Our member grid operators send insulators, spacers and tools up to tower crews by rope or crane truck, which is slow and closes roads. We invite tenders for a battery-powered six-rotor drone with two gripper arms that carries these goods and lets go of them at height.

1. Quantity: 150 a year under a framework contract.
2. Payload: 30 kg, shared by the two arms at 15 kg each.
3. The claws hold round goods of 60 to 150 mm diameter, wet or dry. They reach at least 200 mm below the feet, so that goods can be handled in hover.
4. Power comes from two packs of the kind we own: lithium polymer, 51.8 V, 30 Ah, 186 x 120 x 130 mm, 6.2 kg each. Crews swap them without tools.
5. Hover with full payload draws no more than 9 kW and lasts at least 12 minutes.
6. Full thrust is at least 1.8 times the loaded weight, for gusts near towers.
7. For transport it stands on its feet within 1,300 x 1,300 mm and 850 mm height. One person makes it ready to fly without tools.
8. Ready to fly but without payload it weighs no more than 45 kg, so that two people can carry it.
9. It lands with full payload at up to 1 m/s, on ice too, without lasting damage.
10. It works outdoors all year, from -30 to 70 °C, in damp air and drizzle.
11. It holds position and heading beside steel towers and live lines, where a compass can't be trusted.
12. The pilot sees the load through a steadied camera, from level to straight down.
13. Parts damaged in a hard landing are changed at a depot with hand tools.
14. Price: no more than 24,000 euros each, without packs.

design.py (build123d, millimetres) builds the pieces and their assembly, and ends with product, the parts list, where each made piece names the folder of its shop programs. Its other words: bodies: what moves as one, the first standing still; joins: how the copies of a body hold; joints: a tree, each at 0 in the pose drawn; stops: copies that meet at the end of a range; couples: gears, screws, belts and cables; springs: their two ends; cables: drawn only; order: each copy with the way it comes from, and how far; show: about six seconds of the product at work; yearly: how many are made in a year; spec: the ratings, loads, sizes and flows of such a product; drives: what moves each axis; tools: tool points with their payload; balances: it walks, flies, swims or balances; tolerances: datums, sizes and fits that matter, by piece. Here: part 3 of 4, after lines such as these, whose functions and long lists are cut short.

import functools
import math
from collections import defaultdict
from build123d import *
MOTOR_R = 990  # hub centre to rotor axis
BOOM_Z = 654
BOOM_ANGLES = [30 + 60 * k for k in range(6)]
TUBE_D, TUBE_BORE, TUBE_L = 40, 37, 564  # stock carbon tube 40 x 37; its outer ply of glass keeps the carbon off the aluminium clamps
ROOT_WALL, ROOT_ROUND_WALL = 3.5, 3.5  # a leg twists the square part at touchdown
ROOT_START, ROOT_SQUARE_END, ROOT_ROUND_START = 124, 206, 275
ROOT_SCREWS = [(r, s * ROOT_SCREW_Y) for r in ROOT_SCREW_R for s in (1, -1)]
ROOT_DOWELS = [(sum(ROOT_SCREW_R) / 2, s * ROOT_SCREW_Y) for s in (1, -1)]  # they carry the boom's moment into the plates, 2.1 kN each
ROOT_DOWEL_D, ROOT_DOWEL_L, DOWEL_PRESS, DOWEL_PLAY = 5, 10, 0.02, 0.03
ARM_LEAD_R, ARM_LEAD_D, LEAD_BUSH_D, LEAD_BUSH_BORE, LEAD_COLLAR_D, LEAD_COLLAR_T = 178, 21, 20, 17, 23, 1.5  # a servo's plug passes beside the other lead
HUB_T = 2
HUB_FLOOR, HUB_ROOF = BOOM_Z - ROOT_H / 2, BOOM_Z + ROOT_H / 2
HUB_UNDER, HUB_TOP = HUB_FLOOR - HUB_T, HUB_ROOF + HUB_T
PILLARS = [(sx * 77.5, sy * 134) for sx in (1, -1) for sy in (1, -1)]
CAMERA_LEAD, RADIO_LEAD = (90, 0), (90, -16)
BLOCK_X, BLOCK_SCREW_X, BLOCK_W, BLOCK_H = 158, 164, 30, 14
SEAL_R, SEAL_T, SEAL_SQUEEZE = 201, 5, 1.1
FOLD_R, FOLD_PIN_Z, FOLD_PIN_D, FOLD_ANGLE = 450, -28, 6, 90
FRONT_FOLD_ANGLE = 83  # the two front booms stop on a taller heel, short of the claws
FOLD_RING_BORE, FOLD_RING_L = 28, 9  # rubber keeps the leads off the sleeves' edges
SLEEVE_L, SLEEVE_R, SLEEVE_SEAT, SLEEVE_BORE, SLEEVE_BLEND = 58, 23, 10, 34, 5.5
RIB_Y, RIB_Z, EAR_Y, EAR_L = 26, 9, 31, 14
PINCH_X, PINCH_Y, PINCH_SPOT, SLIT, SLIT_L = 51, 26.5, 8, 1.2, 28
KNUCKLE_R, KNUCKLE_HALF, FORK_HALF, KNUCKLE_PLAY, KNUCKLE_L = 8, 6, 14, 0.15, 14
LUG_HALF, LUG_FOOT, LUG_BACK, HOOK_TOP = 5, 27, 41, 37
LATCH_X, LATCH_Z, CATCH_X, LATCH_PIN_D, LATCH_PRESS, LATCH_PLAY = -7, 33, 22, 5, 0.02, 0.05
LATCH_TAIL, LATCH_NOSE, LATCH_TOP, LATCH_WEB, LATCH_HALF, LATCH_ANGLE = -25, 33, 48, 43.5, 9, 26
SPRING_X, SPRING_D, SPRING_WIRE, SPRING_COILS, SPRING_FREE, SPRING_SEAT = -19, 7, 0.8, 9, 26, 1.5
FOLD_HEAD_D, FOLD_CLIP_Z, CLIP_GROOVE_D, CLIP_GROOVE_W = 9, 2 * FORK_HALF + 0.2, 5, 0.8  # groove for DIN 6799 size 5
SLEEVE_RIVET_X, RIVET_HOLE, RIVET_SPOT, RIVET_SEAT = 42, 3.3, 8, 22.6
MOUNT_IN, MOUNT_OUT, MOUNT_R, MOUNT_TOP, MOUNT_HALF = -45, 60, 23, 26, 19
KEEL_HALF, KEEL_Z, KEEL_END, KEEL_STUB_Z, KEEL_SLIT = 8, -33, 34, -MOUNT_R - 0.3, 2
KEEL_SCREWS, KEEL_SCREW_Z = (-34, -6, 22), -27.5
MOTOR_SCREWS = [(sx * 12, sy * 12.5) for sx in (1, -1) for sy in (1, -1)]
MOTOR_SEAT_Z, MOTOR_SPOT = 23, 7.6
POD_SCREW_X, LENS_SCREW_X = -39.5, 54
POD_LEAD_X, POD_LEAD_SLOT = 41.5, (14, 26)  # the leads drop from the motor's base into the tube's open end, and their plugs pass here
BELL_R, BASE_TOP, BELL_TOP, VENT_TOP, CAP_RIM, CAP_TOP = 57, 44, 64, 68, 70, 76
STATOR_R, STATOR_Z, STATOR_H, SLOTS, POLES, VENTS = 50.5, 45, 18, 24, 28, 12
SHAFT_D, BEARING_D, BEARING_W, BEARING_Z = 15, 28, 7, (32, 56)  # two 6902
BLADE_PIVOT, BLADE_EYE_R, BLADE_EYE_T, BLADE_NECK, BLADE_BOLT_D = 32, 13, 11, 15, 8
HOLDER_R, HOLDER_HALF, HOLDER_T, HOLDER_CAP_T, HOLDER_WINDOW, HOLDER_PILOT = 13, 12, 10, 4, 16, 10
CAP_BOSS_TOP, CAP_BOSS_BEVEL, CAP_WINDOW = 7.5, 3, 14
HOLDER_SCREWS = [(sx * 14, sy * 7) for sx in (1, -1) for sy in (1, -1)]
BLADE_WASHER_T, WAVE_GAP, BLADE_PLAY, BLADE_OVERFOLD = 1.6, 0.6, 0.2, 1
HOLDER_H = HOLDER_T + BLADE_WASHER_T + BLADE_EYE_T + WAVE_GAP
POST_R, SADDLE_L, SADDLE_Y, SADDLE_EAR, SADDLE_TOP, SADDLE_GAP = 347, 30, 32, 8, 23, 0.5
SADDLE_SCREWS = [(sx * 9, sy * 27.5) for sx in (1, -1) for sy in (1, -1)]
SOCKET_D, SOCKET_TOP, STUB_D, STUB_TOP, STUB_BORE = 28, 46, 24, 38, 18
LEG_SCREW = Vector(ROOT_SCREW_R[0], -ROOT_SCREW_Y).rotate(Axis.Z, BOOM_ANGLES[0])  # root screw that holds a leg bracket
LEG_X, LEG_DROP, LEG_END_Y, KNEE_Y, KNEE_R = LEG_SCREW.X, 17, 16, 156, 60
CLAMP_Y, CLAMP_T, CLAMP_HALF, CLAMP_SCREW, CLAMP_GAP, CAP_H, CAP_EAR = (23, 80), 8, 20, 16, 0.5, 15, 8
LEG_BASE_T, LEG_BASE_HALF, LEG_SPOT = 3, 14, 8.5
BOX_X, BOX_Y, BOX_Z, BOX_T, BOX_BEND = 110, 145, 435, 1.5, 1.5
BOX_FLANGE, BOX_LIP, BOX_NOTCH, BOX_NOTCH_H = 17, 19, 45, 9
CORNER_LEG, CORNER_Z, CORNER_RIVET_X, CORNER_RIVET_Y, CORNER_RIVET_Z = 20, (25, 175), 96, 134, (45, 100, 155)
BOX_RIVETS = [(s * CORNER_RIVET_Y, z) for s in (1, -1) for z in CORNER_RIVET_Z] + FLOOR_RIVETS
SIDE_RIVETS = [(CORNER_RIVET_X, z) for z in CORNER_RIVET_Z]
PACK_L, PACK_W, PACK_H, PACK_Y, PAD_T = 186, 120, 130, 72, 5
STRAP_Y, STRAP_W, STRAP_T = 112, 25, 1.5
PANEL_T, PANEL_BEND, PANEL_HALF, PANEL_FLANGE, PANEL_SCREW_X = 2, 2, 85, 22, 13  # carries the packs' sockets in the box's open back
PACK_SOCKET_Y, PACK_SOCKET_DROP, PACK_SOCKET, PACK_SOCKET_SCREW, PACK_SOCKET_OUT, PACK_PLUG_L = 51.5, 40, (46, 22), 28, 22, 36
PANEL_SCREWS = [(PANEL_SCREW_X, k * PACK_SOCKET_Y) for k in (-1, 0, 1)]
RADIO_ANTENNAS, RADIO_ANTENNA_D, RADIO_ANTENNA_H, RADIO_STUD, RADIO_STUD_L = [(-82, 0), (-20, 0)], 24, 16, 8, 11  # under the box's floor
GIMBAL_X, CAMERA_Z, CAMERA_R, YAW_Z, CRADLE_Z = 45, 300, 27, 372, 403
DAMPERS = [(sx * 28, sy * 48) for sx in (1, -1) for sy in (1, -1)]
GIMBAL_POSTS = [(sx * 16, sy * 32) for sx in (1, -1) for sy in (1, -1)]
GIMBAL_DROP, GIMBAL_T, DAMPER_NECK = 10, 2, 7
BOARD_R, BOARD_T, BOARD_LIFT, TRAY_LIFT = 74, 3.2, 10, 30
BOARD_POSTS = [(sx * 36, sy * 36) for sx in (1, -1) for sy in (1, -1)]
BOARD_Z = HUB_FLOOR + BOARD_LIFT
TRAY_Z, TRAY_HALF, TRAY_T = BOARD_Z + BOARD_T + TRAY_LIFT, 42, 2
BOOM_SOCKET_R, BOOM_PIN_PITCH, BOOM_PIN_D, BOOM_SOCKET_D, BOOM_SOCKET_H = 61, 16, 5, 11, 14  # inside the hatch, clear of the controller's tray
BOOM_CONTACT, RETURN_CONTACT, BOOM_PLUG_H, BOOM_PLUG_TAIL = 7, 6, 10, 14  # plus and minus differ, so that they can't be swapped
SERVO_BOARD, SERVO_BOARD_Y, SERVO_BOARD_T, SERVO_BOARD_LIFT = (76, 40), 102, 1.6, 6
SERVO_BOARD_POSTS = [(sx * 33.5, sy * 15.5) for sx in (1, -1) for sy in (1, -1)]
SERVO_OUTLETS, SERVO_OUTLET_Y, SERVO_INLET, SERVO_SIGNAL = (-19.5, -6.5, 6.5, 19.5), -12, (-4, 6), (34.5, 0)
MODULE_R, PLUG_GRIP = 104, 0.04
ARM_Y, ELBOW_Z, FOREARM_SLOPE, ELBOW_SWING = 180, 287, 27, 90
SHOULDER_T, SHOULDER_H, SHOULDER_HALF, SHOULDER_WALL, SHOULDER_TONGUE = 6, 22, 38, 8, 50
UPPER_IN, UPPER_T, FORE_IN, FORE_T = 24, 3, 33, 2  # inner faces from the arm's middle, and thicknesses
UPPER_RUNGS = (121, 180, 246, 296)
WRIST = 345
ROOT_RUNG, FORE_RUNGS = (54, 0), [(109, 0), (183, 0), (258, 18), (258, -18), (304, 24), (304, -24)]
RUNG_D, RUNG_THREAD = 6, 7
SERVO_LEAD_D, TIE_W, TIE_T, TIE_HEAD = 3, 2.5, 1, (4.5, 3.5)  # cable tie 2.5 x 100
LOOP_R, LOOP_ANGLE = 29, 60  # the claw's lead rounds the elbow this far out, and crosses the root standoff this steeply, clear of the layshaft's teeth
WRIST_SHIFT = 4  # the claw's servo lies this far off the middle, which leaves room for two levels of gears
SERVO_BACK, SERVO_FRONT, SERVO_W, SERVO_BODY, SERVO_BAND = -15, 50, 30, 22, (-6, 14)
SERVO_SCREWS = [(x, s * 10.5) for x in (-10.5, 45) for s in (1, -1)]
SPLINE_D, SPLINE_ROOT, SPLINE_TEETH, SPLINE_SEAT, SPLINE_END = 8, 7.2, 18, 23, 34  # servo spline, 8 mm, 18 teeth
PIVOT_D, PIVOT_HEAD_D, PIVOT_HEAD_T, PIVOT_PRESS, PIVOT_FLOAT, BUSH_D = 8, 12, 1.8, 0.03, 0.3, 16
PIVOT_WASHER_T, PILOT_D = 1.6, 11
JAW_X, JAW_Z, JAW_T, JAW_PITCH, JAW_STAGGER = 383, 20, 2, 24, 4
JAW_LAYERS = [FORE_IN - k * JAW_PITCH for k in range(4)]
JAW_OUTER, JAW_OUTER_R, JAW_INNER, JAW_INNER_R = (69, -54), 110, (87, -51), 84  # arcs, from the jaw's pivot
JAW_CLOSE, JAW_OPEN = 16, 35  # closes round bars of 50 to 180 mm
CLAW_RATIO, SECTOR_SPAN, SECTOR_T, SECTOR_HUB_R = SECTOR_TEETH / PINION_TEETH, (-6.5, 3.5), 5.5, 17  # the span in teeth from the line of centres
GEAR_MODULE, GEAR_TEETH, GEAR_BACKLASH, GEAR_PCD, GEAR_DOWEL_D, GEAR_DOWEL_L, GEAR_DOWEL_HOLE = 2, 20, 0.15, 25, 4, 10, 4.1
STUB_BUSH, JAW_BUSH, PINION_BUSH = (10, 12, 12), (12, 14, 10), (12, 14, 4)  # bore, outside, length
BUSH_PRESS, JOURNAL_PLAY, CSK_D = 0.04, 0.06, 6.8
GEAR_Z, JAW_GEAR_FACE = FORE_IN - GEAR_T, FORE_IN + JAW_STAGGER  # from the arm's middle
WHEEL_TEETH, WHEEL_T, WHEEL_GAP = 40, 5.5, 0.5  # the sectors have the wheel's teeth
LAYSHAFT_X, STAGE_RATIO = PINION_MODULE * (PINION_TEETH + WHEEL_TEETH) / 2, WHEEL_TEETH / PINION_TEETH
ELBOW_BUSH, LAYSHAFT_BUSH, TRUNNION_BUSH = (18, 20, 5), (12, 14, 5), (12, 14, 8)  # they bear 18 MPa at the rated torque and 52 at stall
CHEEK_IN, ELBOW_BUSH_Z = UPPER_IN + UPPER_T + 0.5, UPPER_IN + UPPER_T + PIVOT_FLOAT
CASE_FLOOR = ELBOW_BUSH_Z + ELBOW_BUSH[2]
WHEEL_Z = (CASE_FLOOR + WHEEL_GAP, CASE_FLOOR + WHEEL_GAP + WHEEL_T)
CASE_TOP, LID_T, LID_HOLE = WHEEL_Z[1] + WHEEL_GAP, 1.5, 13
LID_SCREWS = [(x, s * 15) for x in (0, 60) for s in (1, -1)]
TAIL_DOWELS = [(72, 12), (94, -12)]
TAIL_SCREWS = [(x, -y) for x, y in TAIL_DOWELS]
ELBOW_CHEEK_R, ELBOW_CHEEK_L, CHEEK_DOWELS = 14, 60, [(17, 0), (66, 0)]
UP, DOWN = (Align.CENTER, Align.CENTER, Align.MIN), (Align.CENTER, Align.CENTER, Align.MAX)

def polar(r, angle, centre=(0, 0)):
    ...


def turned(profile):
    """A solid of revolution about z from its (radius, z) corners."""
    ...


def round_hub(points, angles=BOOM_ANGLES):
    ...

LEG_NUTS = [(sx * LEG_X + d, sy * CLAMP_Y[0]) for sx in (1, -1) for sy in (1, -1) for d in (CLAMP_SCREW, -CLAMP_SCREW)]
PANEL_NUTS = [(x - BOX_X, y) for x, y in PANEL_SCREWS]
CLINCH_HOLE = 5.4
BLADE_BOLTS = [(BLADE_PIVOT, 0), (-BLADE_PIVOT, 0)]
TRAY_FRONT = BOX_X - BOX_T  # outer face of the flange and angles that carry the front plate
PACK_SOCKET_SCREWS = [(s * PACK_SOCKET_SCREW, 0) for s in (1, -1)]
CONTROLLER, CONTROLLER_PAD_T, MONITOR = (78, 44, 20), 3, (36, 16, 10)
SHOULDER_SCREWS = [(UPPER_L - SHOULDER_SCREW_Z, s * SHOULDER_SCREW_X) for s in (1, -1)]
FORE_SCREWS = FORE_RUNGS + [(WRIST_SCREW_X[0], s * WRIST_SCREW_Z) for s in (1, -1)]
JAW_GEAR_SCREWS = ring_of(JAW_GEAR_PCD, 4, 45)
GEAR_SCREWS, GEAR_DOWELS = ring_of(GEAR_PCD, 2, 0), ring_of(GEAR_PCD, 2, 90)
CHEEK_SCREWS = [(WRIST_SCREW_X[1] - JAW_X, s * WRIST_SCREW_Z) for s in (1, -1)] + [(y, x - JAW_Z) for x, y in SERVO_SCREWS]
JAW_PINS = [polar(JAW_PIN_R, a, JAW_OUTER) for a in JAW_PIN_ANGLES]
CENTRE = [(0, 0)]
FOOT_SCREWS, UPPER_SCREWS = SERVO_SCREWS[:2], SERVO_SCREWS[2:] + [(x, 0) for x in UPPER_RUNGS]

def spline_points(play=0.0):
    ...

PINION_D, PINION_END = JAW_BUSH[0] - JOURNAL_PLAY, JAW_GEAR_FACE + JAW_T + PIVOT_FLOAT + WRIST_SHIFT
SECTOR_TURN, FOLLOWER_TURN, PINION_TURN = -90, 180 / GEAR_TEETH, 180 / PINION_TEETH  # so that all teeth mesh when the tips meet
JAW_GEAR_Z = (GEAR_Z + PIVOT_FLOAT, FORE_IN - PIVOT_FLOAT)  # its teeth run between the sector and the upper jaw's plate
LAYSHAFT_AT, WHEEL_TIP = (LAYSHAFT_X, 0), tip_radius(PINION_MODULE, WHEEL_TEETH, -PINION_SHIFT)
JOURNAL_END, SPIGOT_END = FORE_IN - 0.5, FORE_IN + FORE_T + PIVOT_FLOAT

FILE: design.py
def pivot_pin(face):
    """Pressed through the pivot cheek from inside; z from the claw servo's middle."""
    r, head, end, seat = PIVOT_D / 2, PIVOT_HEAD_D / 2, face + FORE_T + PIVOT_FLOAT, UPPER_IN + UPPER_T
    return turned([(2, UPPER_IN - PIVOT_HEAD_T), (head, UPPER_IN - PIVOT_HEAD_T), (head, UPPER_IN), (r + PIVOT_PRESS / 2, UPPER_IN), (r + PIVOT_PRESS / 2, seat - 0.3),
                   (r - 0.03, seat), (r - 0.03, end - 0.3), (r - 0.33, end), (2, end)])


def make_pivot_pin():
    return pivot_pin(FORE_IN)


def make_short_pivot_pin():
    return pivot_pin(FORE_IN - WRIST_SHIFT)


def pivot_bush(face):
    r, spigot, low = PIVOT_D / 2 + 0.02, PILOT_D / 2 + 0.03, UPPER_IN + UPPER_T + PIVOT_FLOAT
    return turned([(r + 0.3, low), (BUSH_D / 2 - 0.3, low), (BUSH_D / 2, low + 0.3), (BUSH_D / 2, face), (spigot, face), (spigot, face + FORE_T - 0.3), (spigot - 0.3, face + FORE_T), (r, face + FORE_T), (r, low + 0.3)])


def make_pivot_bush():
    return pivot_bush(FORE_IN)


def make_short_pivot_bush():
    return pivot_bush(FORE_IN - WRIST_SHIFT)


def servo_slice(low, high, way=0):
    """One of the servo's three case parts; the outer two carry four tapped bosses."""
    with BuildPart() as case:
        with BuildSketch(Plane.XY.offset(low)), Locations(((SERVO_FRONT + SERVO_BACK) / 2, 0)):
            RectangleRounded(SERVO_FRONT - SERVO_BACK, SERVO_W, 3)
        extrude(amount=high - low)
        if way:
            with Locations(*[(x, y, way * UPPER_IN) for x, y in SERVO_SCREWS]):
                Cylinder(3, 3, align=DOWN if way > 0 else UP)
                Cylinder(1.5, 7, align=DOWN if way > 0 else UP, mode=Mode.SUBTRACT)  # M3
        if way > 0:
            Cylinder(5.55, 2 * high, mode=Mode.SUBTRACT)
    return case.part


def make_servo_gear_case():
    return servo_slice(SERVO_BAND[1], SERVO_BODY, 1)


def make_servo_motor_case():
    return servo_slice(*SERVO_BAND)


def make_servo_cover():
    return servo_slice(-SERVO_BODY, SERVO_BAND[0], -1)


def make_servo_output():
    with BuildPart() as shaft:
        with Locations((0, 0, SPLINE_SEAT)):
            Cylinder(5.5, SPLINE_SEAT - SERVO_BAND[1] - 0.1, align=DOWN)
        with BuildSketch(Plane.XY.offset(SPLINE_SEAT)):
            Polygon(*spline_points(), align=None)
            Circle(2, mode=Mode.SUBTRACT)  # M4
        extrude(amount=SPLINE_END - SPLINE_SEAT)
    return shaft.part


# ---- Standard parts ---------------------------------------------------------------------------
def socket_screw(d, length, head, key):
    with BuildPart() as screw:
        add(turned([(0, -length), (0.38 * d, -length), (d / 2, 0.12 * d - length), (d / 2, 0), *head, (0, head[-1][1])]))
        with BuildSketch(Plane.XY.offset(head[-1][1])):
            RegularPolygon(key / 2, 6, major_radius=False)
        extrude(amount=-0.55 * head[-1][1], mode=Mode.SUBTRACT)
    return screw.part


def make_cap_screw(d, length):
    r = {3: 2.75, 4: 3.5}[d]
    return socket_screw(d, length, [(r, 0), (r, 0.9 * d), (0.9 * r, d)], {3: 2.5, 4: 3}[d])


def make_button_screw(d, length):
    r, h = 0.95 * d, 0.55 * d
    return socket_screw(d, length, [(r, 0), (r, 0.15 * h), (0.8 * r, 0.6 * h), (0.42 * r, h)], {3: 2, 4: 2.5}[d])


def make_sunk_screw(length):
    """M3, from the top of its head."""
    with BuildPart() as screw:
        add(turned([(0, -length), (1.2, -length), (1.5, 0.3 - length), (1.5, -1.86), (3.36, 0), (0, 0)]))
        with BuildSketch():
            RegularPolygon(1, 6, major_radius=False)
        extrude(amount=-1.1, mode=Mode.SUBTRACT)
    return screw.part


def make_sleeve_bush(bore, outside, length):
    r = (outside + BUSH_PRESS) / 2
    return turned([(bore / 2, 0), (r - 0.3, 0), (r, 0.5), (r, length - 0.5), (r - 0.3, length), (bore / 2, length)])


def make_antenna_nut():
    with BuildPart() as nut:
        with BuildSketch():
            RegularPolygon(6.5, 6, major_radius=False)
            Circle(RADIO_STUD / 2, mode=Mode.SUBTRACT)
        extrude(amount=6.8)
    return nut.part


def make_washer(bore, outside, thickness):
    return turned([(bore / 2, 0), (outside / 2, 0), (outside / 2, thickness), (bore / 2, thickness)])


def make_lock_nut():
    with BuildPart() as nut:
        with BuildSketch():
            RegularPolygon(2.75, 6, major_radius=False)
        extrude(amount=2.4)
        add(turned([(0, 2.4), (2.6, 2.4), (2.2, 4), (0, 4)]))
        Cylinder(1.5, 4, align=UP, mode=Mode.SUBTRACT)
    return nut.part

def make_clinch_nut():
    return turned([(2, -0.9), (CLINCH_HOLE / 2, -0.9), (CLINCH_HOLE / 2, 0), (3.95, 0), (3.95, 2), (2, 2)])


def make_insert():
    return turned([(2, -6), (2.5, -6), (2.5, 0), (2, 0)])


def make_dowel(d, length):
    r = d / 2
    return turned([(0, 0), (r - 0.5, 0), (r, 0.5), (r, length - 0.5), (r - 0.5, length), (0, length)])


def make_e_clip():
    with BuildPart() as clip:
        with BuildSketch():
            Circle(5.5)
            Circle(2.5, mode=Mode.SUBTRACT)
            Polygon((0, -2.05), (2, -2.05), (6, -3), (6, 3), (2, 2.05), (0, 2.05), align=None, mode=Mode.SUBTRACT)
        extrude(amount=0.7)
    return clip.part


def make_grommet(hole, bore, flange, lip, panel):
    """The panel's outer face lies on z = 0."""
    half = [(bore / 2, lip - 0.4), (bore / 2 + 0.4, lip), (flange / 2 - 0.6, lip), (flange / 2, lip - 0.6), (flange / 2, 0), (hole / 2, 0)]
    return turned(half + [(r, -panel - z) for r, z in reversed(half)])


def make_tube_grommet(hole, bore, flange, lip, panel):
    """As it lies in the top of a tube that runs along x, from the tube's axis."""
    r, pressed = TUBE_D / 2, 0.8 * lip
    with BuildPart() as grommet:
        for d, outer, inner in ((flange, r + pressed, r), (hole, r, r - panel), (flange, r - panel, r - panel - pressed)):
            with BuildPart():
                Cylinder(outer, 2 * flange, rotation=(0, 90, 0))
                Cylinder(inner, 2 * flange, rotation=(0, 90, 0), mode=Mode.SUBTRACT)
                Cylinder(d / 2, TUBE_D, align=UP, mode=Mode.INTERSECT)
        Cylinder(bore / 2, TUBE_D, align=UP, mode=Mode.SUBTRACT)
    return grommet.part


def make_threaded_spacer(length):
    return make_washer(3, 6, length)


RIVET_D, RIVET_HEAD, RIVET_RIM, RIVET_CROWN, RIVET_BULB, RIVET_MANDREL = 3.2, 6.7, 0.45, 1.3, 4.6, 2  # blind rivets with a dome head, as set
TUBE_GRIP, ROOT_GRIP, BOX_GRIP = RIVET_SEAT - TUBE_BORE / 2 + 0.1, RIVET_SEAT - TUBE_D / 2 + ROOT_ROUND_WALL + 0.1, 2 * BOX_T


def make_rivet_body(grip):
    bore, back = RIVET_MANDREL / 2, -grip
    with BuildPart() as body:
        with BuildSketch(Plane.XZ):
            with BuildLine():
                Polyline((RIVET_HEAD / 2, RIVET_RIM), (RIVET_HEAD / 2, 0), (RIVET_D / 2, 0), (RIVET_D / 2, back))
                Spline((RIVET_D / 2, back), (RIVET_BULB / 2, back - 0.4 * RIVET_D), (0.54 * RIVET_D, back - RIVET_D), tangents=((1, 0), (-0.2, -1)))  # swollen by the mandrel
                Polyline((0.54 * RIVET_D, back - RIVET_D), (bore, back - RIVET_D), (bore, RIVET_CROWN))
                ThreePointArc((bore, RIVET_CROWN), (0.32 * RIVET_HEAD, RIVET_RIM + 0.72 * (RIVET_CROWN - RIVET_RIM)), (RIVET_HEAD / 2, RIVET_RIM))
            make_face()
        revolve(axis=Axis.Z)
    return body.part


def make_rivet_mandrel(grip):
    top, tail = 0.3 * RIVET_CROWN, -grip - RIVET_D
    with BuildPart() as mandrel:
        with Locations((0, 0, (top + tail) / 2)):
            Cylinder(RIVET_MANDREL / 2, top - tail)  # broken off inside the head
        with Locations((0, 0, tail - 0.2 * RIVET_D)):
            Cylinder(0.46 * RIVET_D, 0.4 * RIVET_D)
        fillet(mandrel.edges().group_by(Axis.Z)[0], 0.25 * RIVET_D)
    return mandrel.part


TRAY_M = 3  # both threads, major diameter
TRAY_PITCH = 0.5  # thread pitch
TRAY_L = 30  # length of the hexagon, the height that it gives
TRAY_STUD = 6  # stud length
TRAY_AF = 5.5  # width across flats
TRAY_DEPTH = 6  # female thread depth


def make_tray_standoff():
    up, down = (Align.CENTER, Align.CENTER, Align.MIN), (Align.CENTER, Align.CENTER, Align.MAX)
    with BuildPart() as standoff:
        Cylinder(0.59 * TRAY_AF, TRAY_L, align=up)
        chamfer(standoff.edges().filter_by(GeomType.CIRCLE), 0.08 * TRAY_AF)  # turned ends, which cut the hexagon's corners
        with BuildSketch():
            RegularPolygon(TRAY_AF / 2, 6, major_radius=False, rotation=30)
        extrude(amount=TRAY_L, mode=Mode.INTERSECT)
        with Locations((0, 0, TRAY_L)):
            Cylinder(TRAY_M / 2, TRAY_DEPTH, align=down, mode=Mode.SUBTRACT)  # female thread, at its major diameter
        Cylinder(TRAY_M / 2 - 0.65 * TRAY_PITCH, 1.5 * TRAY_PITCH, align=down)  # undercut
        with Locations((0, 0, -1.5 * TRAY_PITCH)):
            Cylinder(TRAY_M / 2, TRAY_STUD - 1.5 * TRAY_PITCH, align=down)  # stud
        chamfer(standoff.edges().group_by(Axis.Z)[0], 0.6 * TRAY_PITCH)
    return standoff.part


BLADE_SPRING_OD = 14  # outer diameter
BLADE_SPRING_ID = 8.2  # inner diameter
BLADE_SPRING_T = 0.15  # sheet thickness
BLADE_SPRING_HIGH = 0.6  # working height, as drawn


def blade_spring_helper(radius):
    turns = [math.radians(10 * i) for i in range(36)]
    wave = (BLADE_SPRING_HIGH - BLADE_SPRING_T) / 2
    return Edge.make_spline([(radius * math.cos(a), radius * math.sin(a), wave + wave * math.cos(3 * a)) for a in turns], periodic=True)


def make_blade_spring_washer():
    with BuildPart() as washer:
        sheet = Face.make_surface_from_curves(blade_spring_helper(BLADE_SPRING_ID / 2), blade_spring_helper(BLADE_SPRING_OD / 2))  # the waved underside
        extrude(sheet, amount=BLADE_SPRING_T, dir=(0, 0, 1))
    return washer.part


# ---- Where every copy stands, what it moves with, and when it goes in --------------------------
PLACES, BODIES = defaultdict(list), defaultdict(list, frame=[])
JOINS, JOINTS, STOPS, COUPLES, SPRINGS, DRIVES, TOOLS, CABLES = ([] for _ in range(8))
FLIP = Rot(180, 0, 0)
WORLD = Location()


def point(at, p=(0, 0, 0)):
    return [round(v, 3) for v in (at * Pos(*p)).position]


def way(at, v=(0, 0, 1)):
    return [round(c, 6) for c in ((at * Pos(*v)).position - at.position).normalized()]


def spots(at, places, z=0, turn=WORLD):
    return [at * Pos(x, y, z) * turn for x, y in places]


def fit(piece, places, body="frame", come=None, travel=30, **how):
    """Sets copies of a piece and gives their step of assembly; they come along their own z unless told otherwise."""
    places, names = places if isinstance(places, list) else [places], []
    for at in places:
        PLACES[piece].append(at)
        names.append(f"{piece}-{len(PLACES[piece])}")
    BODIES[body] += names
    return {"put": names, **(how or {"from": come or way(places[0]), "travel": travel})}


def last(piece, back=0):
    return f"{piece}-{len(PLACES[piece]) - back}"


def join(step, other, how):
    JOINS.extend([name, other, how] for name in step["put"])
    return step


def unit(*steps):
    """The parts of one bought unit go in together."""
    return {**steps[0], "put": [name for step in steps for name in step["put"]]}


def rivets(kind, places, body="frame"):
    places = places if isinstance(places, list) else [places]
    return [unit(fit(f"{kind} rivet", at, body), join(fit(f"{kind} rivet mandrel", at, body), last(f"{kind} rivet"), "crimp")) for at in places]


def aside(name, steps, **how):
    return [{"group": name, "steps": steps}, {"put": ["@" + name], **how}]


def hinge(name, on, moves, at, axis, **more):
    JOINTS.append({"name": name, "type": "hinge", "on": on, "moves": moves, "at": point(at), "axis": axis, **more})


def boom_frame(k):
    return Pos(0, 0, BOOM_Z) * Rot(0, 0, BOOM_ANGLES[k])


def root_name(k):
    return f"Side root tube-{SIDE_BOOMS.index(k) + 1}" if k in SIDE_BOOMS else f"Root tube-{k + 1 - sum(j < k for j in SIDE_BOOMS)}"


SIDE_BOOMS, FRONT_BOOMS = (1, 4), (0, 5)
UNDER = Pos(0, 0, HUB_UNDER)
LEG_ROOT_SCREWS = [(sx * LEG_X, sy * LEG_SCREW.Y) for sx in (1, -1) for sy in (1, -1)]
CONTROLLER_Z = TRAY_Z + TRAY_T + CONTROLLER_PAD_T
SERVO_BOARD_AT = Pos(0, SERVO_BOARD_Y, HUB_TOP + SERVO_BOARD_LIFT)
MONITOR_AT = Pos(0, -31.5, TRAY_Z + TRAY_T)
PACK_Z = BOX_Z + BOX_T + PAD_T


BOOM_POLES = (("Boom", BOOM_PIN_PITCH / 2), ("Boom return", -BOOM_PIN_PITCH / 2))
PACK_SOCKETS = [Plane((PANEL_T - BOX_X, s * PACK_SOCKET_Y, HUB_UNDER - PACK_SOCKET_DROP), (0, s, 0), (-1, 0, 0)).location for s in (1, -1)]


def fit_root_dowels(face, turn):
    """Pressed through a hub plate into the root tubes, in holes that are reamed through both."""
    return [join(fit("Root dowel", [at * Pos(0, 0, -0.2 - ROOT_DOWEL_L) for at in spots(Rot(0, 0, a), ROOT_DOWELS, face, turn)]), root_name(k), "press") for k, a in enumerate(BOOM_ANGLES)]


def fit_hub():
    plain = [p for p in round_hub(ROOT_SCREWS, BOOM_ANGLES[0:1] + BOOM_ANGLES[2:4] + BOOM_ANGLES[5:]) if min(math.dist(p, q) for q in LEG_ROOT_SCREWS) > 1]
    panel = UNDER * Pos(-BOX_X, 0, 0) * FLIP
    steps = [fit("Bottom plate", UNDER),
             join(fit("Clinch nut", spots(WORLD, LEG_NUTS + PANEL_NUTS, HUB_FLOOR)), "Bottom plate-1", "press"),  # the hardened kind, as 7075 asks
             join(fit("Hub grommet", spots(WORLD, [CAMERA_LEAD, RADIO_LEAD], HUB_FLOOR)), "Bottom plate-1", "snap"),
             join(fit("Window trim", UNDER), "Bottom plate-1", "snap"),
             fit("Root tube", [boom_frame(k) for k in range(6) if k not in SIDE_BOOMS], travel=60),
             fit("Side root tube", [boom_frame(k) for k in SIDE_BOOMS], travel=60),
             fit("Hub screw, thread lock", spots(UNDER, plain, 0, FLIP)),
             *fit_root_dowels(HUB_UNDER, FLIP),
             fit("Hub pillar", spots(WORLD, PILLARS, HUB_FLOOR), travel=60),
             fit("Board spacer", spots(WORLD, BOARD_POSTS, HUB_FLOOR)),
             fit("Short screw, thread lock", spots(UNDER, BOARD_POSTS, 0, FLIP))]
    board = [fit("Power board", Pos(0, 0, BOARD_Z)),
             *[join(fit(f"{pole} socket", [Rot(0, 0, a) * Pos(BOOM_SOCKET_R, y, BOARD_Z + BOARD_T) for a in BOOM_ANGLES]), "Power board-1", "solder") for pole, y in BOOM_POLES]]
    steps += [*aside("power board", board, **{"from": [0, 0, 1], "travel": 70}),
              fit("Socket panel", panel), fit("Hub screw, thread lock", spots(panel, PANEL_SCREWS, PANEL_T))]
    steps += [fit("Tray standoff", spots(WORLD, BOARD_POSTS, BOARD_Z + BOARD_T), travel=45),
              fit("Controller tray", Pos(0, 0, TRAY_Z)),
              fit("Short screw, thread lock", spots(WORLD, BOARD_POSTS, TRAY_Z + TRAY_T)),
              join(fit("Controller pad", Pos(0, 0, TRAY_Z + TRAY_T)), "Controller tray-1", "glue"),
              join(fit("Flight controller", Pos(0, 0, CONTROLLER_Z)), "Controller pad-1", "glue"),
              join(fit("Power monitor", MONITOR_AT), "Controller tray-1", "glue")]  # all three on adhesive tape
    posts = [(x, y + SERVO_BOARD_Y) for x, y in SERVO_BOARD_POSTS]
    top = [fit("Top plate", Pos(0, 0, HUB_ROOF)),
           fit("Servo board spacer", spots(WORLD, posts, HUB_TOP)),
           fit("Servo board", SERVO_BOARD_AT),
           fit("Board screw", spots(WORLD, posts, HUB_TOP + SERVO_BOARD_LIFT + SERVO_BOARD_T)),
           fit("Lock nut", spots(WORLD, posts, HUB_ROOF, FLIP))]
    steps += aside("top plate", top, **{"from": [0, 0, 1], "travel": 60})
    steps += [fit("Hub screw, thread lock", spots(WORLD, round_hub(ROOT_SCREWS) + PILLARS, HUB_TOP)),
              *fit_root_dowels(HUB_TOP, WORLD),
              *[join(fit(piece, Pos(*xy, HUB_TOP)), "Top plate-1", "glue") for piece, xy in  # on adhesive tape
                (("Radio", (MODULE_R + 6, 0)), ("RTK receiver", (-MODULE_R - 6, 0)), ("Servo regulator", (0, -MODULE_R)))],
              *[join(fit("Boom seal", boom_frame(k) * Plane.YZ.offset(SEAL_R).location, come=[0, 0, 1], travel=60), root_name(k), "glue") for k in range(6)]]
    return steps


def fit_jaw(at, body, plates):
    """Four plates on four rows of spacers, from the plate that lies deepest."""
    steps = [fit(plates[0], at * Pos(0, 0, JAW_LAYERS[-1]), body)]
    for z, piece in zip(JAW_LAYERS[-2::-1], plates[1:]):
        steps.append(fit("Jaw spacer", spots(at, JAW_PINS, z - JAW_PITCH + JAW_T), body, travel=40))
        if z == JAW_LAYERS[-2]:
            steps.append(fit("Link screw, thread lock", spots(at, JAW_PINS, JAW_LAYERS[-1], FLIP), body))
        if piece:
            steps.append(fit(piece, at * Pos(0, 0, z), body))
    return steps


def fit_pivot_screw(at, z, body, screw="Pivot screw, thread lock"):
    return [fit("Pivot washer", at * Pos(0, 0, z), body), fit(screw, at * Pos(0, 0, z + PIVOT_WASHER_T), body)]


def fit_servo(kind, at, output_at, body, moving, **how):
    return unit(fit(f"{kind} servo gear case", at, body, **how), fit(f"{kind} servo motor case", at, body), fit(f"{kind} servo cover", at, body),
                fit(f"{kind} servo output", output_at, moving))


def arm_frames(s):
    """The upper link (x up), the forearm (x along it) and the claw; z lies along the axes, toward each servo's output."""
    elbow = Pos(0, s * ARM_Y, ELBOW_Z)
    fore = elbow * Rot(0, FOREARM_SLOPE, 0)
    return elbow * Plane((0, 0, 0), (0, 0, 1), (0, 1, 0)).location, fore * Rot(-90, 0, 0), fore * Pos(JAW_X, 0, 0) * Rot(90, 0, 0)


SERVO_RATED, SERVO_STALL, MESH_EFFICIENCY = 5, 14.7, 0.95  # N m; the claw's servo turns 270 degrees, of which the claw takes 221
SERVO_SPEED, STAGE_EFFICIENCY = 300, 0.92  # degrees a second without load; an elbow's stage with its greased bushes
ELBOW_RATIO = STAGE_RATIO ** 2 - 1  # 10.1 to 1, as the layshaft rides on the forearm; the elbow's range takes 5.1 of its servo's 6 turns
LAYSHAFT_TURN = PINION_TURN + (90 + FOREARM_SLOPE) * STAGE_RATIO  # so that the elbow's teeth mesh as it stands
ELBOW_PINION_TURN = (180 / WHEEL_TEETH - LAYSHAFT_TURN) * STAGE_RATIO


def fit_arm(s, side):
    upper, fore, claw = arm_frames(s)
    forearm, upper_jaw, lower_jaw, pinion, sun, layshaft = (f"{side} {body}" for body in ("forearm", "upper jaw", "lower jaw", "claw pinion", "elbow pinion", "layshaft"))
    link, sunk, outer, jaw_face = "Link screw, thread lock", "Cheek screw, thread lock", UPPER_IN + UPPER_T, FORE_IN + JAW_T
    left, right = [0, 1, 0], [0, -1, 0]
    bracket = Pos(0, s * ARM_Y, HUB_UNDER) * Rot(0, 0, 90 - 90 * s) * Rot(0, 180, 0)
    output, lay = fore * Rot(0, 0, ELBOW_PINION_TURN), fore * Pos(*LAYSHAFT_AT) * Rot(0, 0, LAYSHAFT_TURN)

    shoulder = [fit("Shoulder bracket", bracket), join(fit("Lead bush", bracket * Pos(0, ARM_LEAD_R - ARM_Y, 0), come=[0, 0, 1]), last("Shoulder bracket"), "press")]
    drive_side = [fit("Drive sector", upper), join(fit("Trunnion bush", upper * Pos(0, 0, CASE_FLOOR - TRUNNION_BUSH[2])), last("Drive sector"), "press"),
                  join(fit("Upper drive plate", upper * Pos(0, 0, UPPER_IN)), last("Drive sector"), "press")]
    steps = [fit("Upper pivot plate", upper * Pos(0, 0, -outer)),
             join(fit("Pivot sector", upper * FLIP, come=left), last("Upper pivot plate"), "press"),
             fit("Upper standoff", spots(upper, [(x, 0) for x in UPPER_RUNGS], -UPPER_IN), travel=60),
             fit_servo("Elbow", upper, output, "frame", sun, travel=60),
             *aside(f"{side} shoulder", shoulder, **{"from": left, "travel": 90}),
             *aside(f"{side} drive side", drive_side, **{"from": left, "travel": 50})]
    for turn, z in ((WORLD, outer), (FLIP, -outer)):
        steps += [fit(sunk, spots(upper, FOOT_SCREWS, z, turn)), fit(link, spots(upper, UPPER_SCREWS, z, turn)), fit("Hub screw, thread lock", spots(upper, SHOULDER_SCREWS, z, turn))]
    case = [fit("Gear case", fore, forearm),
            join(fit("Elbow bush", fore * Pos(0, 0, ELBOW_BUSH_Z), forearm), last("Gear case"), "press"),
            join(fit("Layshaft bush", spots(fore, [LAYSHAFT_AT], ELBOW_BUSH_Z), forearm), last("Gear case"), "press"),
            fit("Forearm drive plate", fore * Pos(0, 0, FORE_IN), forearm),
            fit(link, spots(fore, TAIL_SCREWS, FORE_IN + FORE_T), forearm),
            join(fit("Elbow dowel", spots(fore, TAIL_DOWELS, CHEEK_IN), forearm), last("Gear case"), "press")]  # reamed through both
    steps += [*aside(f"{side} gear case", case, **{"from": left, "travel": 30}),
              fit("Root standoff", spots(fore, [ROOT_RUNG], -CHEEK_IN), forearm, right, 80),
              fit("Case screw, thread lock", spots(fore, [ROOT_RUNG], CASE_FLOOR), forearm),
              fit("Layshaft", lay, layshaft, right, 90),  # all teeth and bushes are greased
              fit("Forearm standoff", spots(fore, FORE_RUNGS, -FORE_IN), forearm, right, 80)]

    top, bottom, shift = claw * Pos(0, JAW_Z, 0), claw * Pos(0, -JAW_Z, 0), Pos(0, 0, -WRIST_SHIFT)
    low, spline = bottom * FLIP, bottom * shift * Rot(0, 0, PINION_TURN)
    wrist = [fit("Pivot cheek", claw * shift * Pos(0, 0, -outer), forearm),
             join(fit("Pivot pin", top * shift * FLIP, forearm, right), last("Pivot cheek"), "press"),
             join(fit("Short pivot pin", bottom * shift * FLIP, forearm, right), last("Pivot cheek"), "press"),
             fit_servo("Claw", bottom * shift * Rot(0, 0, 90), spline, forearm, pinion, travel=60),
             fit("Wrist block", fore * Plane((WRIST, 0, 0), (0, 1, 0), (1, 0, 0)).location, forearm, way(fore, (-1, 0, 0)), 40)]
    cheek = [fit("Drive cheek", claw * shift * Pos(0, 0, UPPER_IN), forearm),
             join(fit("Pinion bush", bottom * shift * Pos(0, 0, outer - PINION_BUSH[2]), forearm), last("Drive cheek"), "press")]
    wrist += [*aside(f"{side} cheek", cheek, **{"from": right, "travel": 40}),
              fit(sunk, spots(claw * shift, CHEEK_SCREWS, outer), forearm), fit(sunk, spots(claw * shift, CHEEK_SCREWS, -outer, FLIP), forearm),
              fit("Drive gear", spline, pinion)]

    sector = [fit("Jaw sector", top * Pos(0, 0, GEAR_Z - SECTOR_T) * Rot(0, 0, SECTOR_TURN), upper_jaw),
              join(fit("Sector bush", top * Pos(0, 0, GEAR_Z - SECTOR_T - 0.2), upper_jaw), last("Jaw sector"), "press"),
              join(fit("Gear dowel", spots(top, GEAR_DOWELS, jaw_face - GEAR_DOWEL_L), upper_jaw), last("Jaw sector"), "press"),
              join(fit("Follower gear", top * Pos(0, 0, GEAR_Z) * Rot(0, 0, FOLLOWER_TURN), upper_jaw), last("Sector bush"), "press")]
    mirrored = [fit("Jaw gear", bottom, lower_jaw), join(fit("Jaw bush", bottom * Pos(0, 0, JAW_GEAR_Z[0]), lower_jaw), last("Jaw gear"), "press")]
    stack = fit_jaw(top, upper_jaw, ["Jaw pivot plate", "Jaw middle plate", "Jaw middle plate", None])
    stack.insert(1, join(fit("Pivot bush", top * shift * FLIP, upper_jaw, right), last("Jaw pivot plate"), "press"))
    idle = [fit("Jaw pivot plate", low * Pos(0, 0, FORE_IN), lower_jaw), join(fit("Short pivot bush", bottom * shift * FLIP, lower_jaw, right), last("Jaw pivot plate"), "press")]
    wrist += [*aside(f"{side} lower jaw side", idle, **{"from": left, "travel": 30}),
              *aside(f"{side} sector", sector, **{"from": right, "travel": 30}),
              *aside(f"{side} jaw gear", mirrored, **{"from": right, "travel": 30}),
              join(fit("Jaw gear plate", top * Pos(0, 0, FORE_IN), upper_jaw), last("Sector bush"), "press"),
              fit("Gear screw, thread lock", spots(top, GEAR_SCREWS, jaw_face), upper_jaw),
              *aside(f"{side} upper jaw stack", stack, path=[[0, 15, 0], [60 * c for c in way(top, (1, 1, 0))]]),
              *aside(f"{side} lower jaw stack", fit_jaw(low, lower_jaw, ["Jaw drive plate", "Jaw middle plate", "Jaw middle plate", None]),
                     path=[[0, -7, 0], [60 * c for c in way(low, (1, 1, 0))]]),
              fit("Lock nut", spots(top, JAW_PINS, jaw_face), upper_jaw), fit("Lock nut", spots(low, JAW_PINS, jaw_face), lower_jaw),
              fit(link, spots(bottom, JAW_GEAR_SCREWS, jaw_face + JAW_STAGGER), lower_jaw),
              *fit_pivot_screw(spline, PINION_END, pinion, "Pinion screw, thread lock"),
              *fit_pivot_screw(top, jaw_face + PIVOT_FLOAT, forearm), *fit_pivot_screw(low, jaw_face + PIVOT_FLOAT, forearm),
              *fit_pivot_screw(top * FLIP, jaw_face + JAW_STAGGER + PIVOT_FLOAT, forearm)]
    JOINS.append([last("Jaw drive plate"), last("Jaw bush"), "press"])
    steps += aside(f"{side} claw", wrist, **{"from": way(fore, (1, 0, 0)), "travel": 40})
    cover = [fit("Elbow cheek", fore * FLIP * Pos(0, 0, CHEEK_IN), forearm),
             join(fit("Layshaft bush", spots(fore * FLIP, CENTRE + [LAYSHAFT_AT], ELBOW_BUSH_Z), forearm), last("Elbow cheek"), "press"),
             join(fit("Elbow dowel", spots(fore * FLIP, CHEEK_DOWELS, CHEEK_IN), forearm), last("Elbow cheek"), "press")]
    steps += [*aside(f"{side} elbow cheek", cover, **{"from": right, "travel": 30}),
              fit("Forearm pivot plate", fore * Pos(0, 0, -FORE_IN - FORE_T), forearm, right),
              fit(link, spots(fore, FORE_SCREWS, FORE_IN + FORE_T), forearm), fit(link, spots(fore, FORE_SCREWS, -FORE_IN - FORE_T, FLIP), forearm),
              fit("Root screw, thread lock", spots(fore * FLIP, [ROOT_RUNG], FORE_IN + FORE_T), forearm),
              *fit_pivot_screw(fore * FLIP, SPIGOT_END, "frame"),
              fit("Elbow wheel", lay * Pos(0, 0, WHEEL_Z[0]), layshaft), *fit_pivot_screw(lay, WHEEL_Z[1], layshaft),
              fit("Elbow pinion", output, sun), *fit_pivot_screw(output, WHEEL_Z[1], sun, "Elbow screw, thread lock"),  # with the servo at mid-travel and the forearm plumb
              fit("Gear lid", fore * Pos(0, 0, CASE_TOP), forearm), fit(link, spots(fore, LID_SCREWS, CASE_TOP + LID_T), forearm),
              join(fit("Lead tie", fore * Pos(*ROOT_RUNG) * Rot(0, 0, -LOOP_ANGLE), forearm, in_place="tied"), last("Root standoff"), "tie"),
              join(fit("Lead tie", upper * Pos(UPPER_RUNGS[0], 0) * Rot(0, 0, 180), in_place="tied"), last("Upper standoff", len(UPPER_RUNGS) - 1), "tie")]

    plumb = FOREARM_SLOPE - 90
    hinge(f"{side} elbow", "frame", forearm, upper, right, range=[plumb - ELBOW_SWING, plumb + ELBOW_SWING])
    hinge(f"{side} claw", forearm, upper_jaw, top, right, range=[-JAW_CLOSE, JAW_OPEN], after={f"{side} elbow": FOREARM_SLOPE})
    hinge(lower_jaw, forearm, lower_jaw, bottom, left, range=[-JAW_CLOSE, JAW_OPEN])
    hinge(pinion, forearm, pinion, bottom, left)
    hinge(layshaft, forearm, layshaft, lay, right)
    hinge(sun, "frame", sun, upper, left)
    COUPLES.append({"follows": layshaft, "drive": f"{side} elbow", "ratio": STAGE_RATIO, "between": [last("Layshaft"), last("Pivot sector")], "planet": True})
    COUPLES.append({"follows": sun, "drive": f"{side} elbow", "ratio": ELBOW_RATIO, "between": [last("Elbow pinion"), last("Elbow wheel")], "planet": True})
    COUPLES.append({"follows": lower_jaw, "drive": f"{side} claw", "ratio": 1, "between": [last("Jaw gear"), last("Follower gear")]})
    COUPLES.append({"follows": pinion, "drive": f"{side} claw", "ratio": CLAW_RATIO, "between": [last("Drive gear"), last("Jaw sector")]})
    for kind, gain, speed in (("Elbow", (STAGE_RATIO * STAGE_EFFICIENCY) ** 2 - 1, round(SERVO_SPEED / ELBOW_RATIO)), ("Claw", CLAW_RATIO * MESH_EFFICIENCY, 60)):
        DRIVES.append({"joint": f"{side} {kind.lower()}", "by": [last(f"{kind} servo gear case"), last(f"{kind} servo output")],
                       "rated": round(SERVO_RATED * gain, 1), "peak": round(SERVO_STALL * gain, 1), "speed": speed})
    TOOLS.append({"on": last("Jaw middle plate"), "at": point(low, (*polar(JAW_INNER_R, 80, JAW_INNER), JAW_LAYERS[1])), "payload_kg": 15})
    return [*aside(f"{side} arm", steps, **{"from": [0, 0, -1], "travel": 40}),
            fit("Long hub screw, thread lock", spots(bracket, [(y, r - ARM_Y) for r, y in ROOT_SCREWS], SHOULDER_T))]


CAMERA_AT = Pos(GIMBAL_X, 0, CAMERA_Z)


def fit_box():
    floor, front = Pos(GIMBAL_X, 0, BOX_Z), Plane((TRAY_FRONT, 0, BOX_Z), (0, 1, 0), (1, 0, 0)).location
    corners = [Plane((TRAY_FRONT, s * (BOX_Y - BOX_T), BOX_Z + sum(CORNER_Z) / 2), (0, -s, 0), (0, 0, -s)).location for s in (1, -1)]
    sides = [Plane((x, s * BOX_Y, BOX_Z + z), z_dir=(0, s, 0)).location for s in (1, -1) for x, z in SIDE_RIVETS]
    steps = [fit("Battery tray", Pos(0, 0, BOX_Z)), fit("Box corner", corners, come=[1, 0, 0]), *rivets("Box", sides),
             fit("Box front", front), *rivets("Box", spots(front, BOX_RIVETS, BOX_T)),
             fit("Radio antenna", spots(WORLD, RADIO_ANTENNAS, BOX_Z, FLIP)), fit("Antenna nut", spots(WORLD, RADIO_ANTENNAS, BOX_Z + BOX_T)),
             join(fit("Box grommet", Pos(*CAMERA_LEAD, BOX_Z + BOX_T)), "Battery tray-1", "snap"),
             fit("Camera spacer", spots(floor, GIMBAL_POSTS, 0, FLIP)),
             fit("Short screw, thread lock", spots(floor, GIMBAL_POSTS, BOX_T)),
             fit("Damper plate", floor * Pos(0, 0, -GIMBAL_DROP - GIMBAL_T), come=[0, 0, -1]),
             fit("Short screw, thread lock", spots(floor, GIMBAL_POSTS, -GIMBAL_DROP - GIMBAL_T, FLIP)),
             join(fit("Pack pad", [Pos(0, s * (PACK_Y + 10), BOX_Z + BOX_T) for s in (1, -1)], path=[[0, 0, BOX_FLANGE + 1], [-220, 0, 0]]), "Battery tray-1", "glue")]
    steps = [*aside("battery box", steps, path=[[0, 0, -30], [330, 0, 0]]),
             fit("Hub screw, thread lock", spots(UNDER, PILLARS, -BOX_T, FLIP), travel=15),
             join(fit("Pack guide", Pos(0, 0, BOX_Z + BOX_T), path=[[0, 0, BOX_FLANGE + 1], [-240, 0, 0]]), "Battery tray-1", "glue"),
             join(fit("Camera damper", spots(Pos(GIMBAL_X, 0, 0), DAMPERS, CRADLE_Z + GIMBAL_T), come=[0, 0, -1]), "Damper plate-1", "snap"),
             unit(fit("Gimbal base", CAMERA_AT, come=[0, 0, -1]), fit("Gimbal yoke", CAMERA_AT, "gimbal"), fit("Camera", CAMERA_AT, "camera"))]
    JOINS.extend([f"Camera damper-{k + 1}", "Gimbal base-1", "snap"] for k in range(4))
    hinge("camera yaw", "frame", "gimbal", CAMERA_AT * Pos(0, 0, YAW_Z - CAMERA_Z), [0, 0, 1], range=[-90, 90])
    hinge("camera pitch", "gimbal", "camera", CAMERA_AT, [0, 1, 0], range=[0, 90])
    DRIVES.append({"joint": "camera yaw", "by": ["Gimbal base-1", "Gimbal yoke-1"], "rated": 0.03, "peak": 0.06, "speed": 90})
    DRIVES.append({"joint": "camera pitch", "by": ["Gimbal yoke-1", "Camera-1"], "rated": 0.03, "peak": 0.06, "speed": 90})
    return steps


def fit_legs(s):
    turn, steps = Rot(0, 0, 90 - 90 * s), []
    outer = CLAMP_Y[1] - CLAMP_Y[0]
    brackets = [turn * Pos(x, CLAMP_Y[0], HUB_UNDER) * Rot(0, 180, 0) for x in (LEG_X, -LEG_X)]
    steps += [fit("Leg bracket", brackets), fit("Bracket screw, thread lock", [at * Pos(0, LEG_SCREW.Y - CLAMP_Y[0], LEG_BASE_T) for at in brackets])]
    loop = [fit("Landing loop", turn), join(fit("Loop brace", turn, come=[0, 0, -1], travel=60), last("Landing loop"), "weld")]  # TIG with 4043 filler while both are T4; aged after welding, 8 hours at 175 C, before the powder
    steps += aside(f"landing loop {s:+}", loop, path=[[0, 0, -25], [0, s * 400, 0]])
    for at, end in zip(brackets, (s, -s)):
        caps = [at * Pos(0, y, LEG_DROP) * Rot(90, 0, 0) for y in (0, outer)]
        steps.append(join(fit("Leg cap", caps, path=[[0, 0, -30], [end * 120, 0, 0]]), last("Landing loop"), "clamp"))
        for piece, y in (("Leg through screw, thread lock", 0), ("Clamp screw, thread lock", outer)):
            steps.append(fit(piece, [at * Pos(x, y, LEG_DROP + CAP_EAR) for x in (CLAMP_SCREW, -CLAMP_SCREW)], path=[[0, 0, -40], [end * 120, 0, 0]]))
    return steps

def fit_boom(k):
    n, frame = k + 1, boom_frame(k)
    boom, latch, rotor = f"boom {n}", f"latch {n}", f"rotor {n}"
    fold, pod = frame * Pos(FOLD_R, 0, 0), frame * Pos(MOTOR_R, 0, 0)
    out, across, up = way(frame, (1, 0, 0)), way(frame, (0, 1, 0)), [0, 0, 1]
    side, pivot = Rot(90, 0, 0), fold * Pos(LATCH_X, 0, LATCH_Z)
    root, sleeve, folded = root_name(k), *(("Front boom sleeve", FRONT_FOLD_ANGLE) if k in FRONT_BOOMS else ("Boom sleeve", FOLD_ANGLE))
    ring = lambda x: fold * Pos(x, 0, 0) * Rot(0, 90, 0)

    def pinch(s, body):
        return [fit("Pinch screw, thread lock", spots(fold, [(s * PINCH_X, PINCH_Y), (s * PINCH_X, -PINCH_Y)], RIB_Z), body),
                *rivets("Tube" if s > 0 else "Root", fold * Pos(s * SLEEVE_RIVET_X, 0, RIVET_SEAT), body)]  # set in wet sealant

    steps = [join(fit("Root sleeve", fold, come=out, travel=60), root, "clamp"), *pinch(-1, "frame"),
             join(fit("Fold ring", ring(-SLEEVE_SEAT + 0.3)), last("Root sleeve"), "glue"),
             fit(sleeve, fold, boom, out),
             join(fit("Fold ring", ring(SLEEVE_SEAT - 0.3 - FOLD_RING_L), boom, travel=70), last(sleeve), "glue"),
             fit("Fold pin", fold * Pos(0, FORK_HALF, FOLD_PIN_Z) * side, come=across, travel=40),
             fit("Fold clip", fold * Pos(0, FORK_HALF - FOLD_CLIP_Z - 0.05, FOLD_PIN_Z) * side * Rot(0, 0, 90), come=[0, 0, -1], travel=15),
             fit("Latch spring", fold * Pos(SPRING_X, 0, LUG_FOOT - SPRING_SEAT))]
    lever = [fit("Latch", pivot, latch), join(fit("Latch pin", pivot * Pos(CATCH_X - LATCH_X, LATCH_HALF, 0) * side, latch), last("Latch"), "press")]
    steps += [*aside(latch, lever, **{"from": up, "travel": 30}),
              join(fit("Latch pin", pivot * Pos(0, LATCH_HALF, 0) * side, latch), last("Latch"), "press"),
              join(fit("Boom tube", fold * Pos(SLEEVE_SEAT, 0, 0), boom, out, 60), last(sleeve), "clamp"), *pinch(1, boom)]

    holder = pod * Pos(0, 0, CAP_TOP) * Rot(0, 0, 90)
    motor = [fit("Motor mount", pod, boom),
             unit(fit("Motor base", pod, boom), fit("Motor stator", pod, boom), fit("Speed controller", pod, boom), fit("Motor rotor", pod * Rot(0, 0, 90), rotor),
                  fit("Motor bearing outer ring", [pod * Pos(0, 0, z) for z in BEARING_Z], boom), fit("Motor bearing inner ring", [pod * Pos(0, 0, z) for z in BEARING_Z], rotor)),
             fit("Hub screw, thread lock", spots(pod, MOTOR_SCREWS, MOTOR_SEAT_Z, FLIP), boom, travel=70)]
    tip = pod * Pos(MOUNT_OUT, 0, 0) * Rot(0, 90, 0)
    lamp = [fit("Lamp lens", tip, boom), join(fit("Lamp", tip * Pos(0, 0, -3), boom, way(tip, (0, 0, -1))), last("Lamp lens"), "glue")]
    JOINS.append([last("Motor mount"), last("Boom tube"), "clamp"])
    steps += [*aside(f"pod {n}", motor, **{"from": out, "travel": 260}),
              fit("Long hub screw, thread lock", [pod * Pos(x, -KEEL_HALF, KEEL_SCREW_Z) * side for x in KEEL_SCREWS], boom),
              fit("Pod screw, nylon patch", pod * Pos(POD_SCREW_X, -MOUNT_R, 0) * side, boom),
              *[join(fit(f"{pole} plug", Rot(0, 0, BOOM_ANGLES[k]) * Pos(BOOM_SOCKET_R, y, BOARD_Z + BOARD_T + BOOM_SOCKET_H), travel=70),
                     f"{pole} socket-{n}", "press") for pole, y in BOOM_POLES],  # the pod's leads are drawn through the boom and plugged in by the hatch
              *aside(f"lamp {n}", lamp, **{"from": out, "travel": 30}),
              *[fit("Lens screw, nylon patch", pod * Pos(LENS_SCREW_X, -s * MOUNT_R, 0) * Rot(s * 90, 0, 0), boom) for s in (1, -1)],
              fit("Blade holder", holder, rotor), fit("Blade washer", spots(holder, BLADE_BOLTS, HOLDER_T), rotor)]

    eye = HOLDER_T + BLADE_WASHER_T + BLADE_EYE_T / 2
    piece, hand = ("Blade CCW", 1) if k % 2 else ("Blade CW", -1)
    for s in (-hand, hand):  # the folded blades overlap like tiles
        at, blade = holder * Pos(s * BLADE_PIVOT, 0, eye) * Rot(0, 0, 90), f"blade {n}{'a' if s > 0 else 'b'}"
        steps += [fit(piece, at, blade, travel=50), fit("Wave washer", at * Pos(0, 0, BLADE_EYE_T / 2), rotor)]
        hinge(blade, rotor, blade, at, [0, 0, -s], range=[-BLADE_OVERFOLD, 180 + BLADE_OVERFOLD], holds_by=[last("Wave washer"), last(piece)])
        STOPS.extend({"joint": blade, "at": end, "between": [last(piece), last("Blade holder")]} for end in (-BLADE_OVERFOLD, 180 + BLADE_OVERFOLD))
    steps += [fit("Holder cap", holder * Pos(0, 0, HOLDER_H), rotor),
              fit("Holder screw, thread lock", spots(holder, HOLDER_SCREWS, HOLDER_H + HOLDER_CAP_T), rotor, travel=40),
              fit("Blade bolt, thread lock", spots(holder, BLADE_BOLTS, HOLDER_H + CAP_BOSS_TOP), rotor)]

    if k in SIDE_BOOMS:
        post = frame * Pos(POST_R, 0, 0)
        steps += [join(fit("Antenna grommet", post), root, "snap"), join(fit("Antenna saddle", post), root, "clamp"), join(fit("Antenna strap", post * FLIP), root, "clamp"),
                  fit("Saddle screw, thread lock", spots(post, SADDLE_SCREWS, SADDLE_EAR)), fit("Antenna", post * Pos(0, 0, SOCKET_TOP))]

    hinge(latch, "frame", latch, pivot, [-c for c in across], range=[0, LATCH_ANGLE])  # with the boom spread
    hinge(f"fold {n}", "frame", boom, fold * Pos(0, 0, FOLD_PIN_Z), across, range=[0, folded], holds_by=[last("Latch pin", 1), last(sleeve)], after={latch: LATCH_ANGLE})
    hinge(rotor, boom, rotor, pod * Pos(0, 0, STATOR_Z), [0, 0, hand])
    STOPS.extend([*[{"joint": f"fold {n}", "at": end, "between": [last(sleeve), last("Root sleeve")]} for end in (0, folded)],
                  {"joint": latch, "at": 0, "between": [last("Latch pin", 1), last(sleeve)]},
                  {"joint": latch, "at": LATCH_ANGLE, "between": [last("Latch"), last("Root sleeve")]}])
    SPRINGS.append({"copy": last("Latch spring"), "from": ["frame", point(fold, (SPRING_X, 0, LUG_FOOT - SPRING_SEAT))],
                    "to": [latch, point(fold, (SPRING_X, 0, LATCH_WEB + SPRING_SEAT))]})
    DRIVES.append({"joint": rotor, "by": [last("Motor stator"), last("Motor rotor")], "rated": 5.5, "peak": 11, "speed": 4200 * 6})
    return steps


def fit_canopy_and_packs():
    blocks = [Rot(0, 0, a) * Pos(BLOCK_SCREW_X, 0, HUB_FLOOR) for a in (0, 180)]
    canopy = [fit("Canopy", WORLD), join(fit("Canopy block", blocks, come=[0, 0, -1]), "Canopy-1", "glue"), fit("Canopy insert", [at * FLIP for at in blocks])]
    JOINS.extend([f"Canopy insert-{k}", f"Canopy block-{k}", "press"] for k in (1, 2))  # set with heat
    steps = [*aside("canopy", canopy, **{"from": [0, 0, 1], "travel": 110}),
             fit("Canopy screw, nylon patch", [at * Pos(0, 0, -HUB_T) * FLIP for at in blocks]),
             fit("Pack socket", PACK_SOCKETS, come=[0, 0, -1]),
             fit("Short screw, thread lock", [screw for at in PACK_SOCKETS for screw in spots(at, PACK_SOCKET_SCREWS, PANEL_T)]),
             fit("Battery", [Pos(0, s * PACK_Y, PACK_Z) for s in (1, -1)], come=[-1, 0, 0], travel=300),
             fit("Battery strap", [Pos(0, s * STRAP_Y, PACK_Z) for s in (1, -1)], in_place="threaded"),
             fit("Pack plug", [at * Pos(0, 0, PACK_SOCKET_OUT) for at in PACK_SOCKETS], travel=80)]
    for k in (1, 2):
        JOINS.extend([[f"Pack plug-{k}", f"Pack socket-{k}", "press"], [f"Battery strap-{k}", f"Battery-{k}", "tie"]])  # plugged in and strapped
    return steps


ORDER = [*fit_hub(), *fit_arm(1, "left"), *fit_arm(-1, "right"), *fit_box(), *fit_legs(1), *fit_legs(-1),
         *[step for k in range(6) for step in fit_boom(k)], *fit_canopy_and_packs()]


def cable(d, finish, *runs):
    """runs: (body, frame, place and heading, ...)."""
    through = [[body, point(at, p), way(at, v)] for body, at, *spots_ in runs for p, v in zip(spots_[::2], spots_[1::2])]
    CABLES.append({"d": d, "finish": finish + " rubber", "through": through})


X, Y, Z, NX, NY, NZ = (1, 0, 0), (0, 1, 0), (0, 0, 1), (-1, 0, 0), (0, -1, 0), (0, 0, -1)
HATCH_Z = HUB_TOP - BOOM_Z


def wire_boom(k):
    frame, boom, hole = boom_frame(k), f"boom {k + 1}", MOTOR_R + POD_LEAD_X
    plug = (BOOM_SOCKET_R + BOOM_PLUG_TAIL, BOARD_Z + BOARD_T + BOOM_SOCKET_H + BOOM_PLUG_H / 2 - BOOM_Z)

    def along(y, z):
        return (("frame", frame, (ROOT_START + 30, y, z), X, (FOLD_R - 130, y, z), X, (FOLD_R - 30, y, z), X),
                (boom, frame, (FOLD_R + 30, y, z), X, *[p for i in range(10) for p in ((hole - 70 - 44 * (9 - i), y, -11 * (-1) ** i), X)],  # 50 of slack; folding takes 45
                 (hole - 16, y, 2), X, (hole, y, 18), Z, (hole, y, MOUNT_TOP + 1), Z))

    for (_, y), s, colour in zip(BOOM_POLES, (1, -1), ("red", "black")):  # 10 AWG
        cable(4.5, colour, ("frame", frame, (plug[0], y, plug[1]), X), *along(s * 4.5, -5))
    port = Vector(0, CONTROLLER[1] / 2).rotate(Axis.Z, BOOM_ANGLES[k] - 90) if k in SIDE_BOOMS else Vector(CONTROLLER[0] / 2 / math.cos(math.radians(30)) - 2, 0).rotate(Axis.Z, BOOM_ANGLES[k])
    cable(2.5, "grey", ("frame", frame, (port.length, 0, CONTROLLER_Z + 14 - BOOM_Z), X, (62, 0, HATCH_Z), NZ, (80, 0, 8), X), *along(0, -5))
    cable(2, "white", (boom, frame, (hole + 1, 9, MOUNT_TOP + 1), NZ, (hole + 2, 8, 12), NZ, (MOTOR_R + MOUNT_OUT - 4.2, 4, 0), X))  # lamp


def wire_arm(s, side):
    upper, fore, _ = arm_frames(s)
    frame, forearm = boom_frame(SIDE_BOOMS[s < 0]), f"{side} forearm"
    side_z, tied = CHEEK_IN - 3, (RUNG_D + SERVO_LEAD_D) / 2
    # 222 of the claw's lead stand free between its two ties, in a loop behind the elbow that takes the whole range
    loop = [(0, LOOP_R, 0), X, (*polar(tied, 90 - LOOP_ANGLE, ROOT_RUNG), 0), (*polar(1, -LOOP_ANGLE), 0)]
    for j, outlet in enumerate(SERVO_OUTLETS[:2] if s > 0 else SERVO_OUTLETS[2:]):
        t, board = 2.2 - 4.4 * j, HUB_TOP + SERVO_BOARD_LIFT + SERVO_BOARD_T
        x, y = -s * 9 - s * 2 * t, SERVO_BOARD_Y + SERVO_OUTLET_Y
        start = [(outlet, y, board), Z, (outlet, y - 14, board + 24), NY] + ([(x, 62, board + 6), NZ] if s > 0 else [(x, 30, 716), NY, (x, -40, 716), NY, (x, -60, board + 6), NZ])
        hub = [("frame", WORLD, *start), ("frame", frame, (64, s * -x, 22), NZ, (84, 11 + t, 9), X, (140, 11 + t, 6), X, (ARM_LEAD_R + t, 2, -16), NZ, (ARM_LEAD_R + t, 1, -36), NZ)]
        if j == 0:
            cable(SERVO_LEAD_D, "black", *hub, ("frame", upper, (UPPER_RUNGS[-1], 8, -s * 10 + t), NX, (UPPER_RUNGS[0], 8, 2 * t), NX, (SERVO_FRONT, 4, 2 * t), NX))
        else:
            cable(SERVO_LEAD_D, "black", *hub, ("frame", upper, (UPPER_RUNGS[-1], -8, -s * 10 + t), NX, (UPPER_RUNGS[0], -tied, 0), NX, (SERVO_FRONT / 2, -LOOP_R, 0), NX),
                  (forearm, fore, *loop, *[p for x, _ in FORE_RUNGS[:2] for p in ((x, -18, side_z), X)], (FORE_RUNGS[2][0], 0, 0), X, (JAW_X - SERVO_W / 2, 0, 0), X))
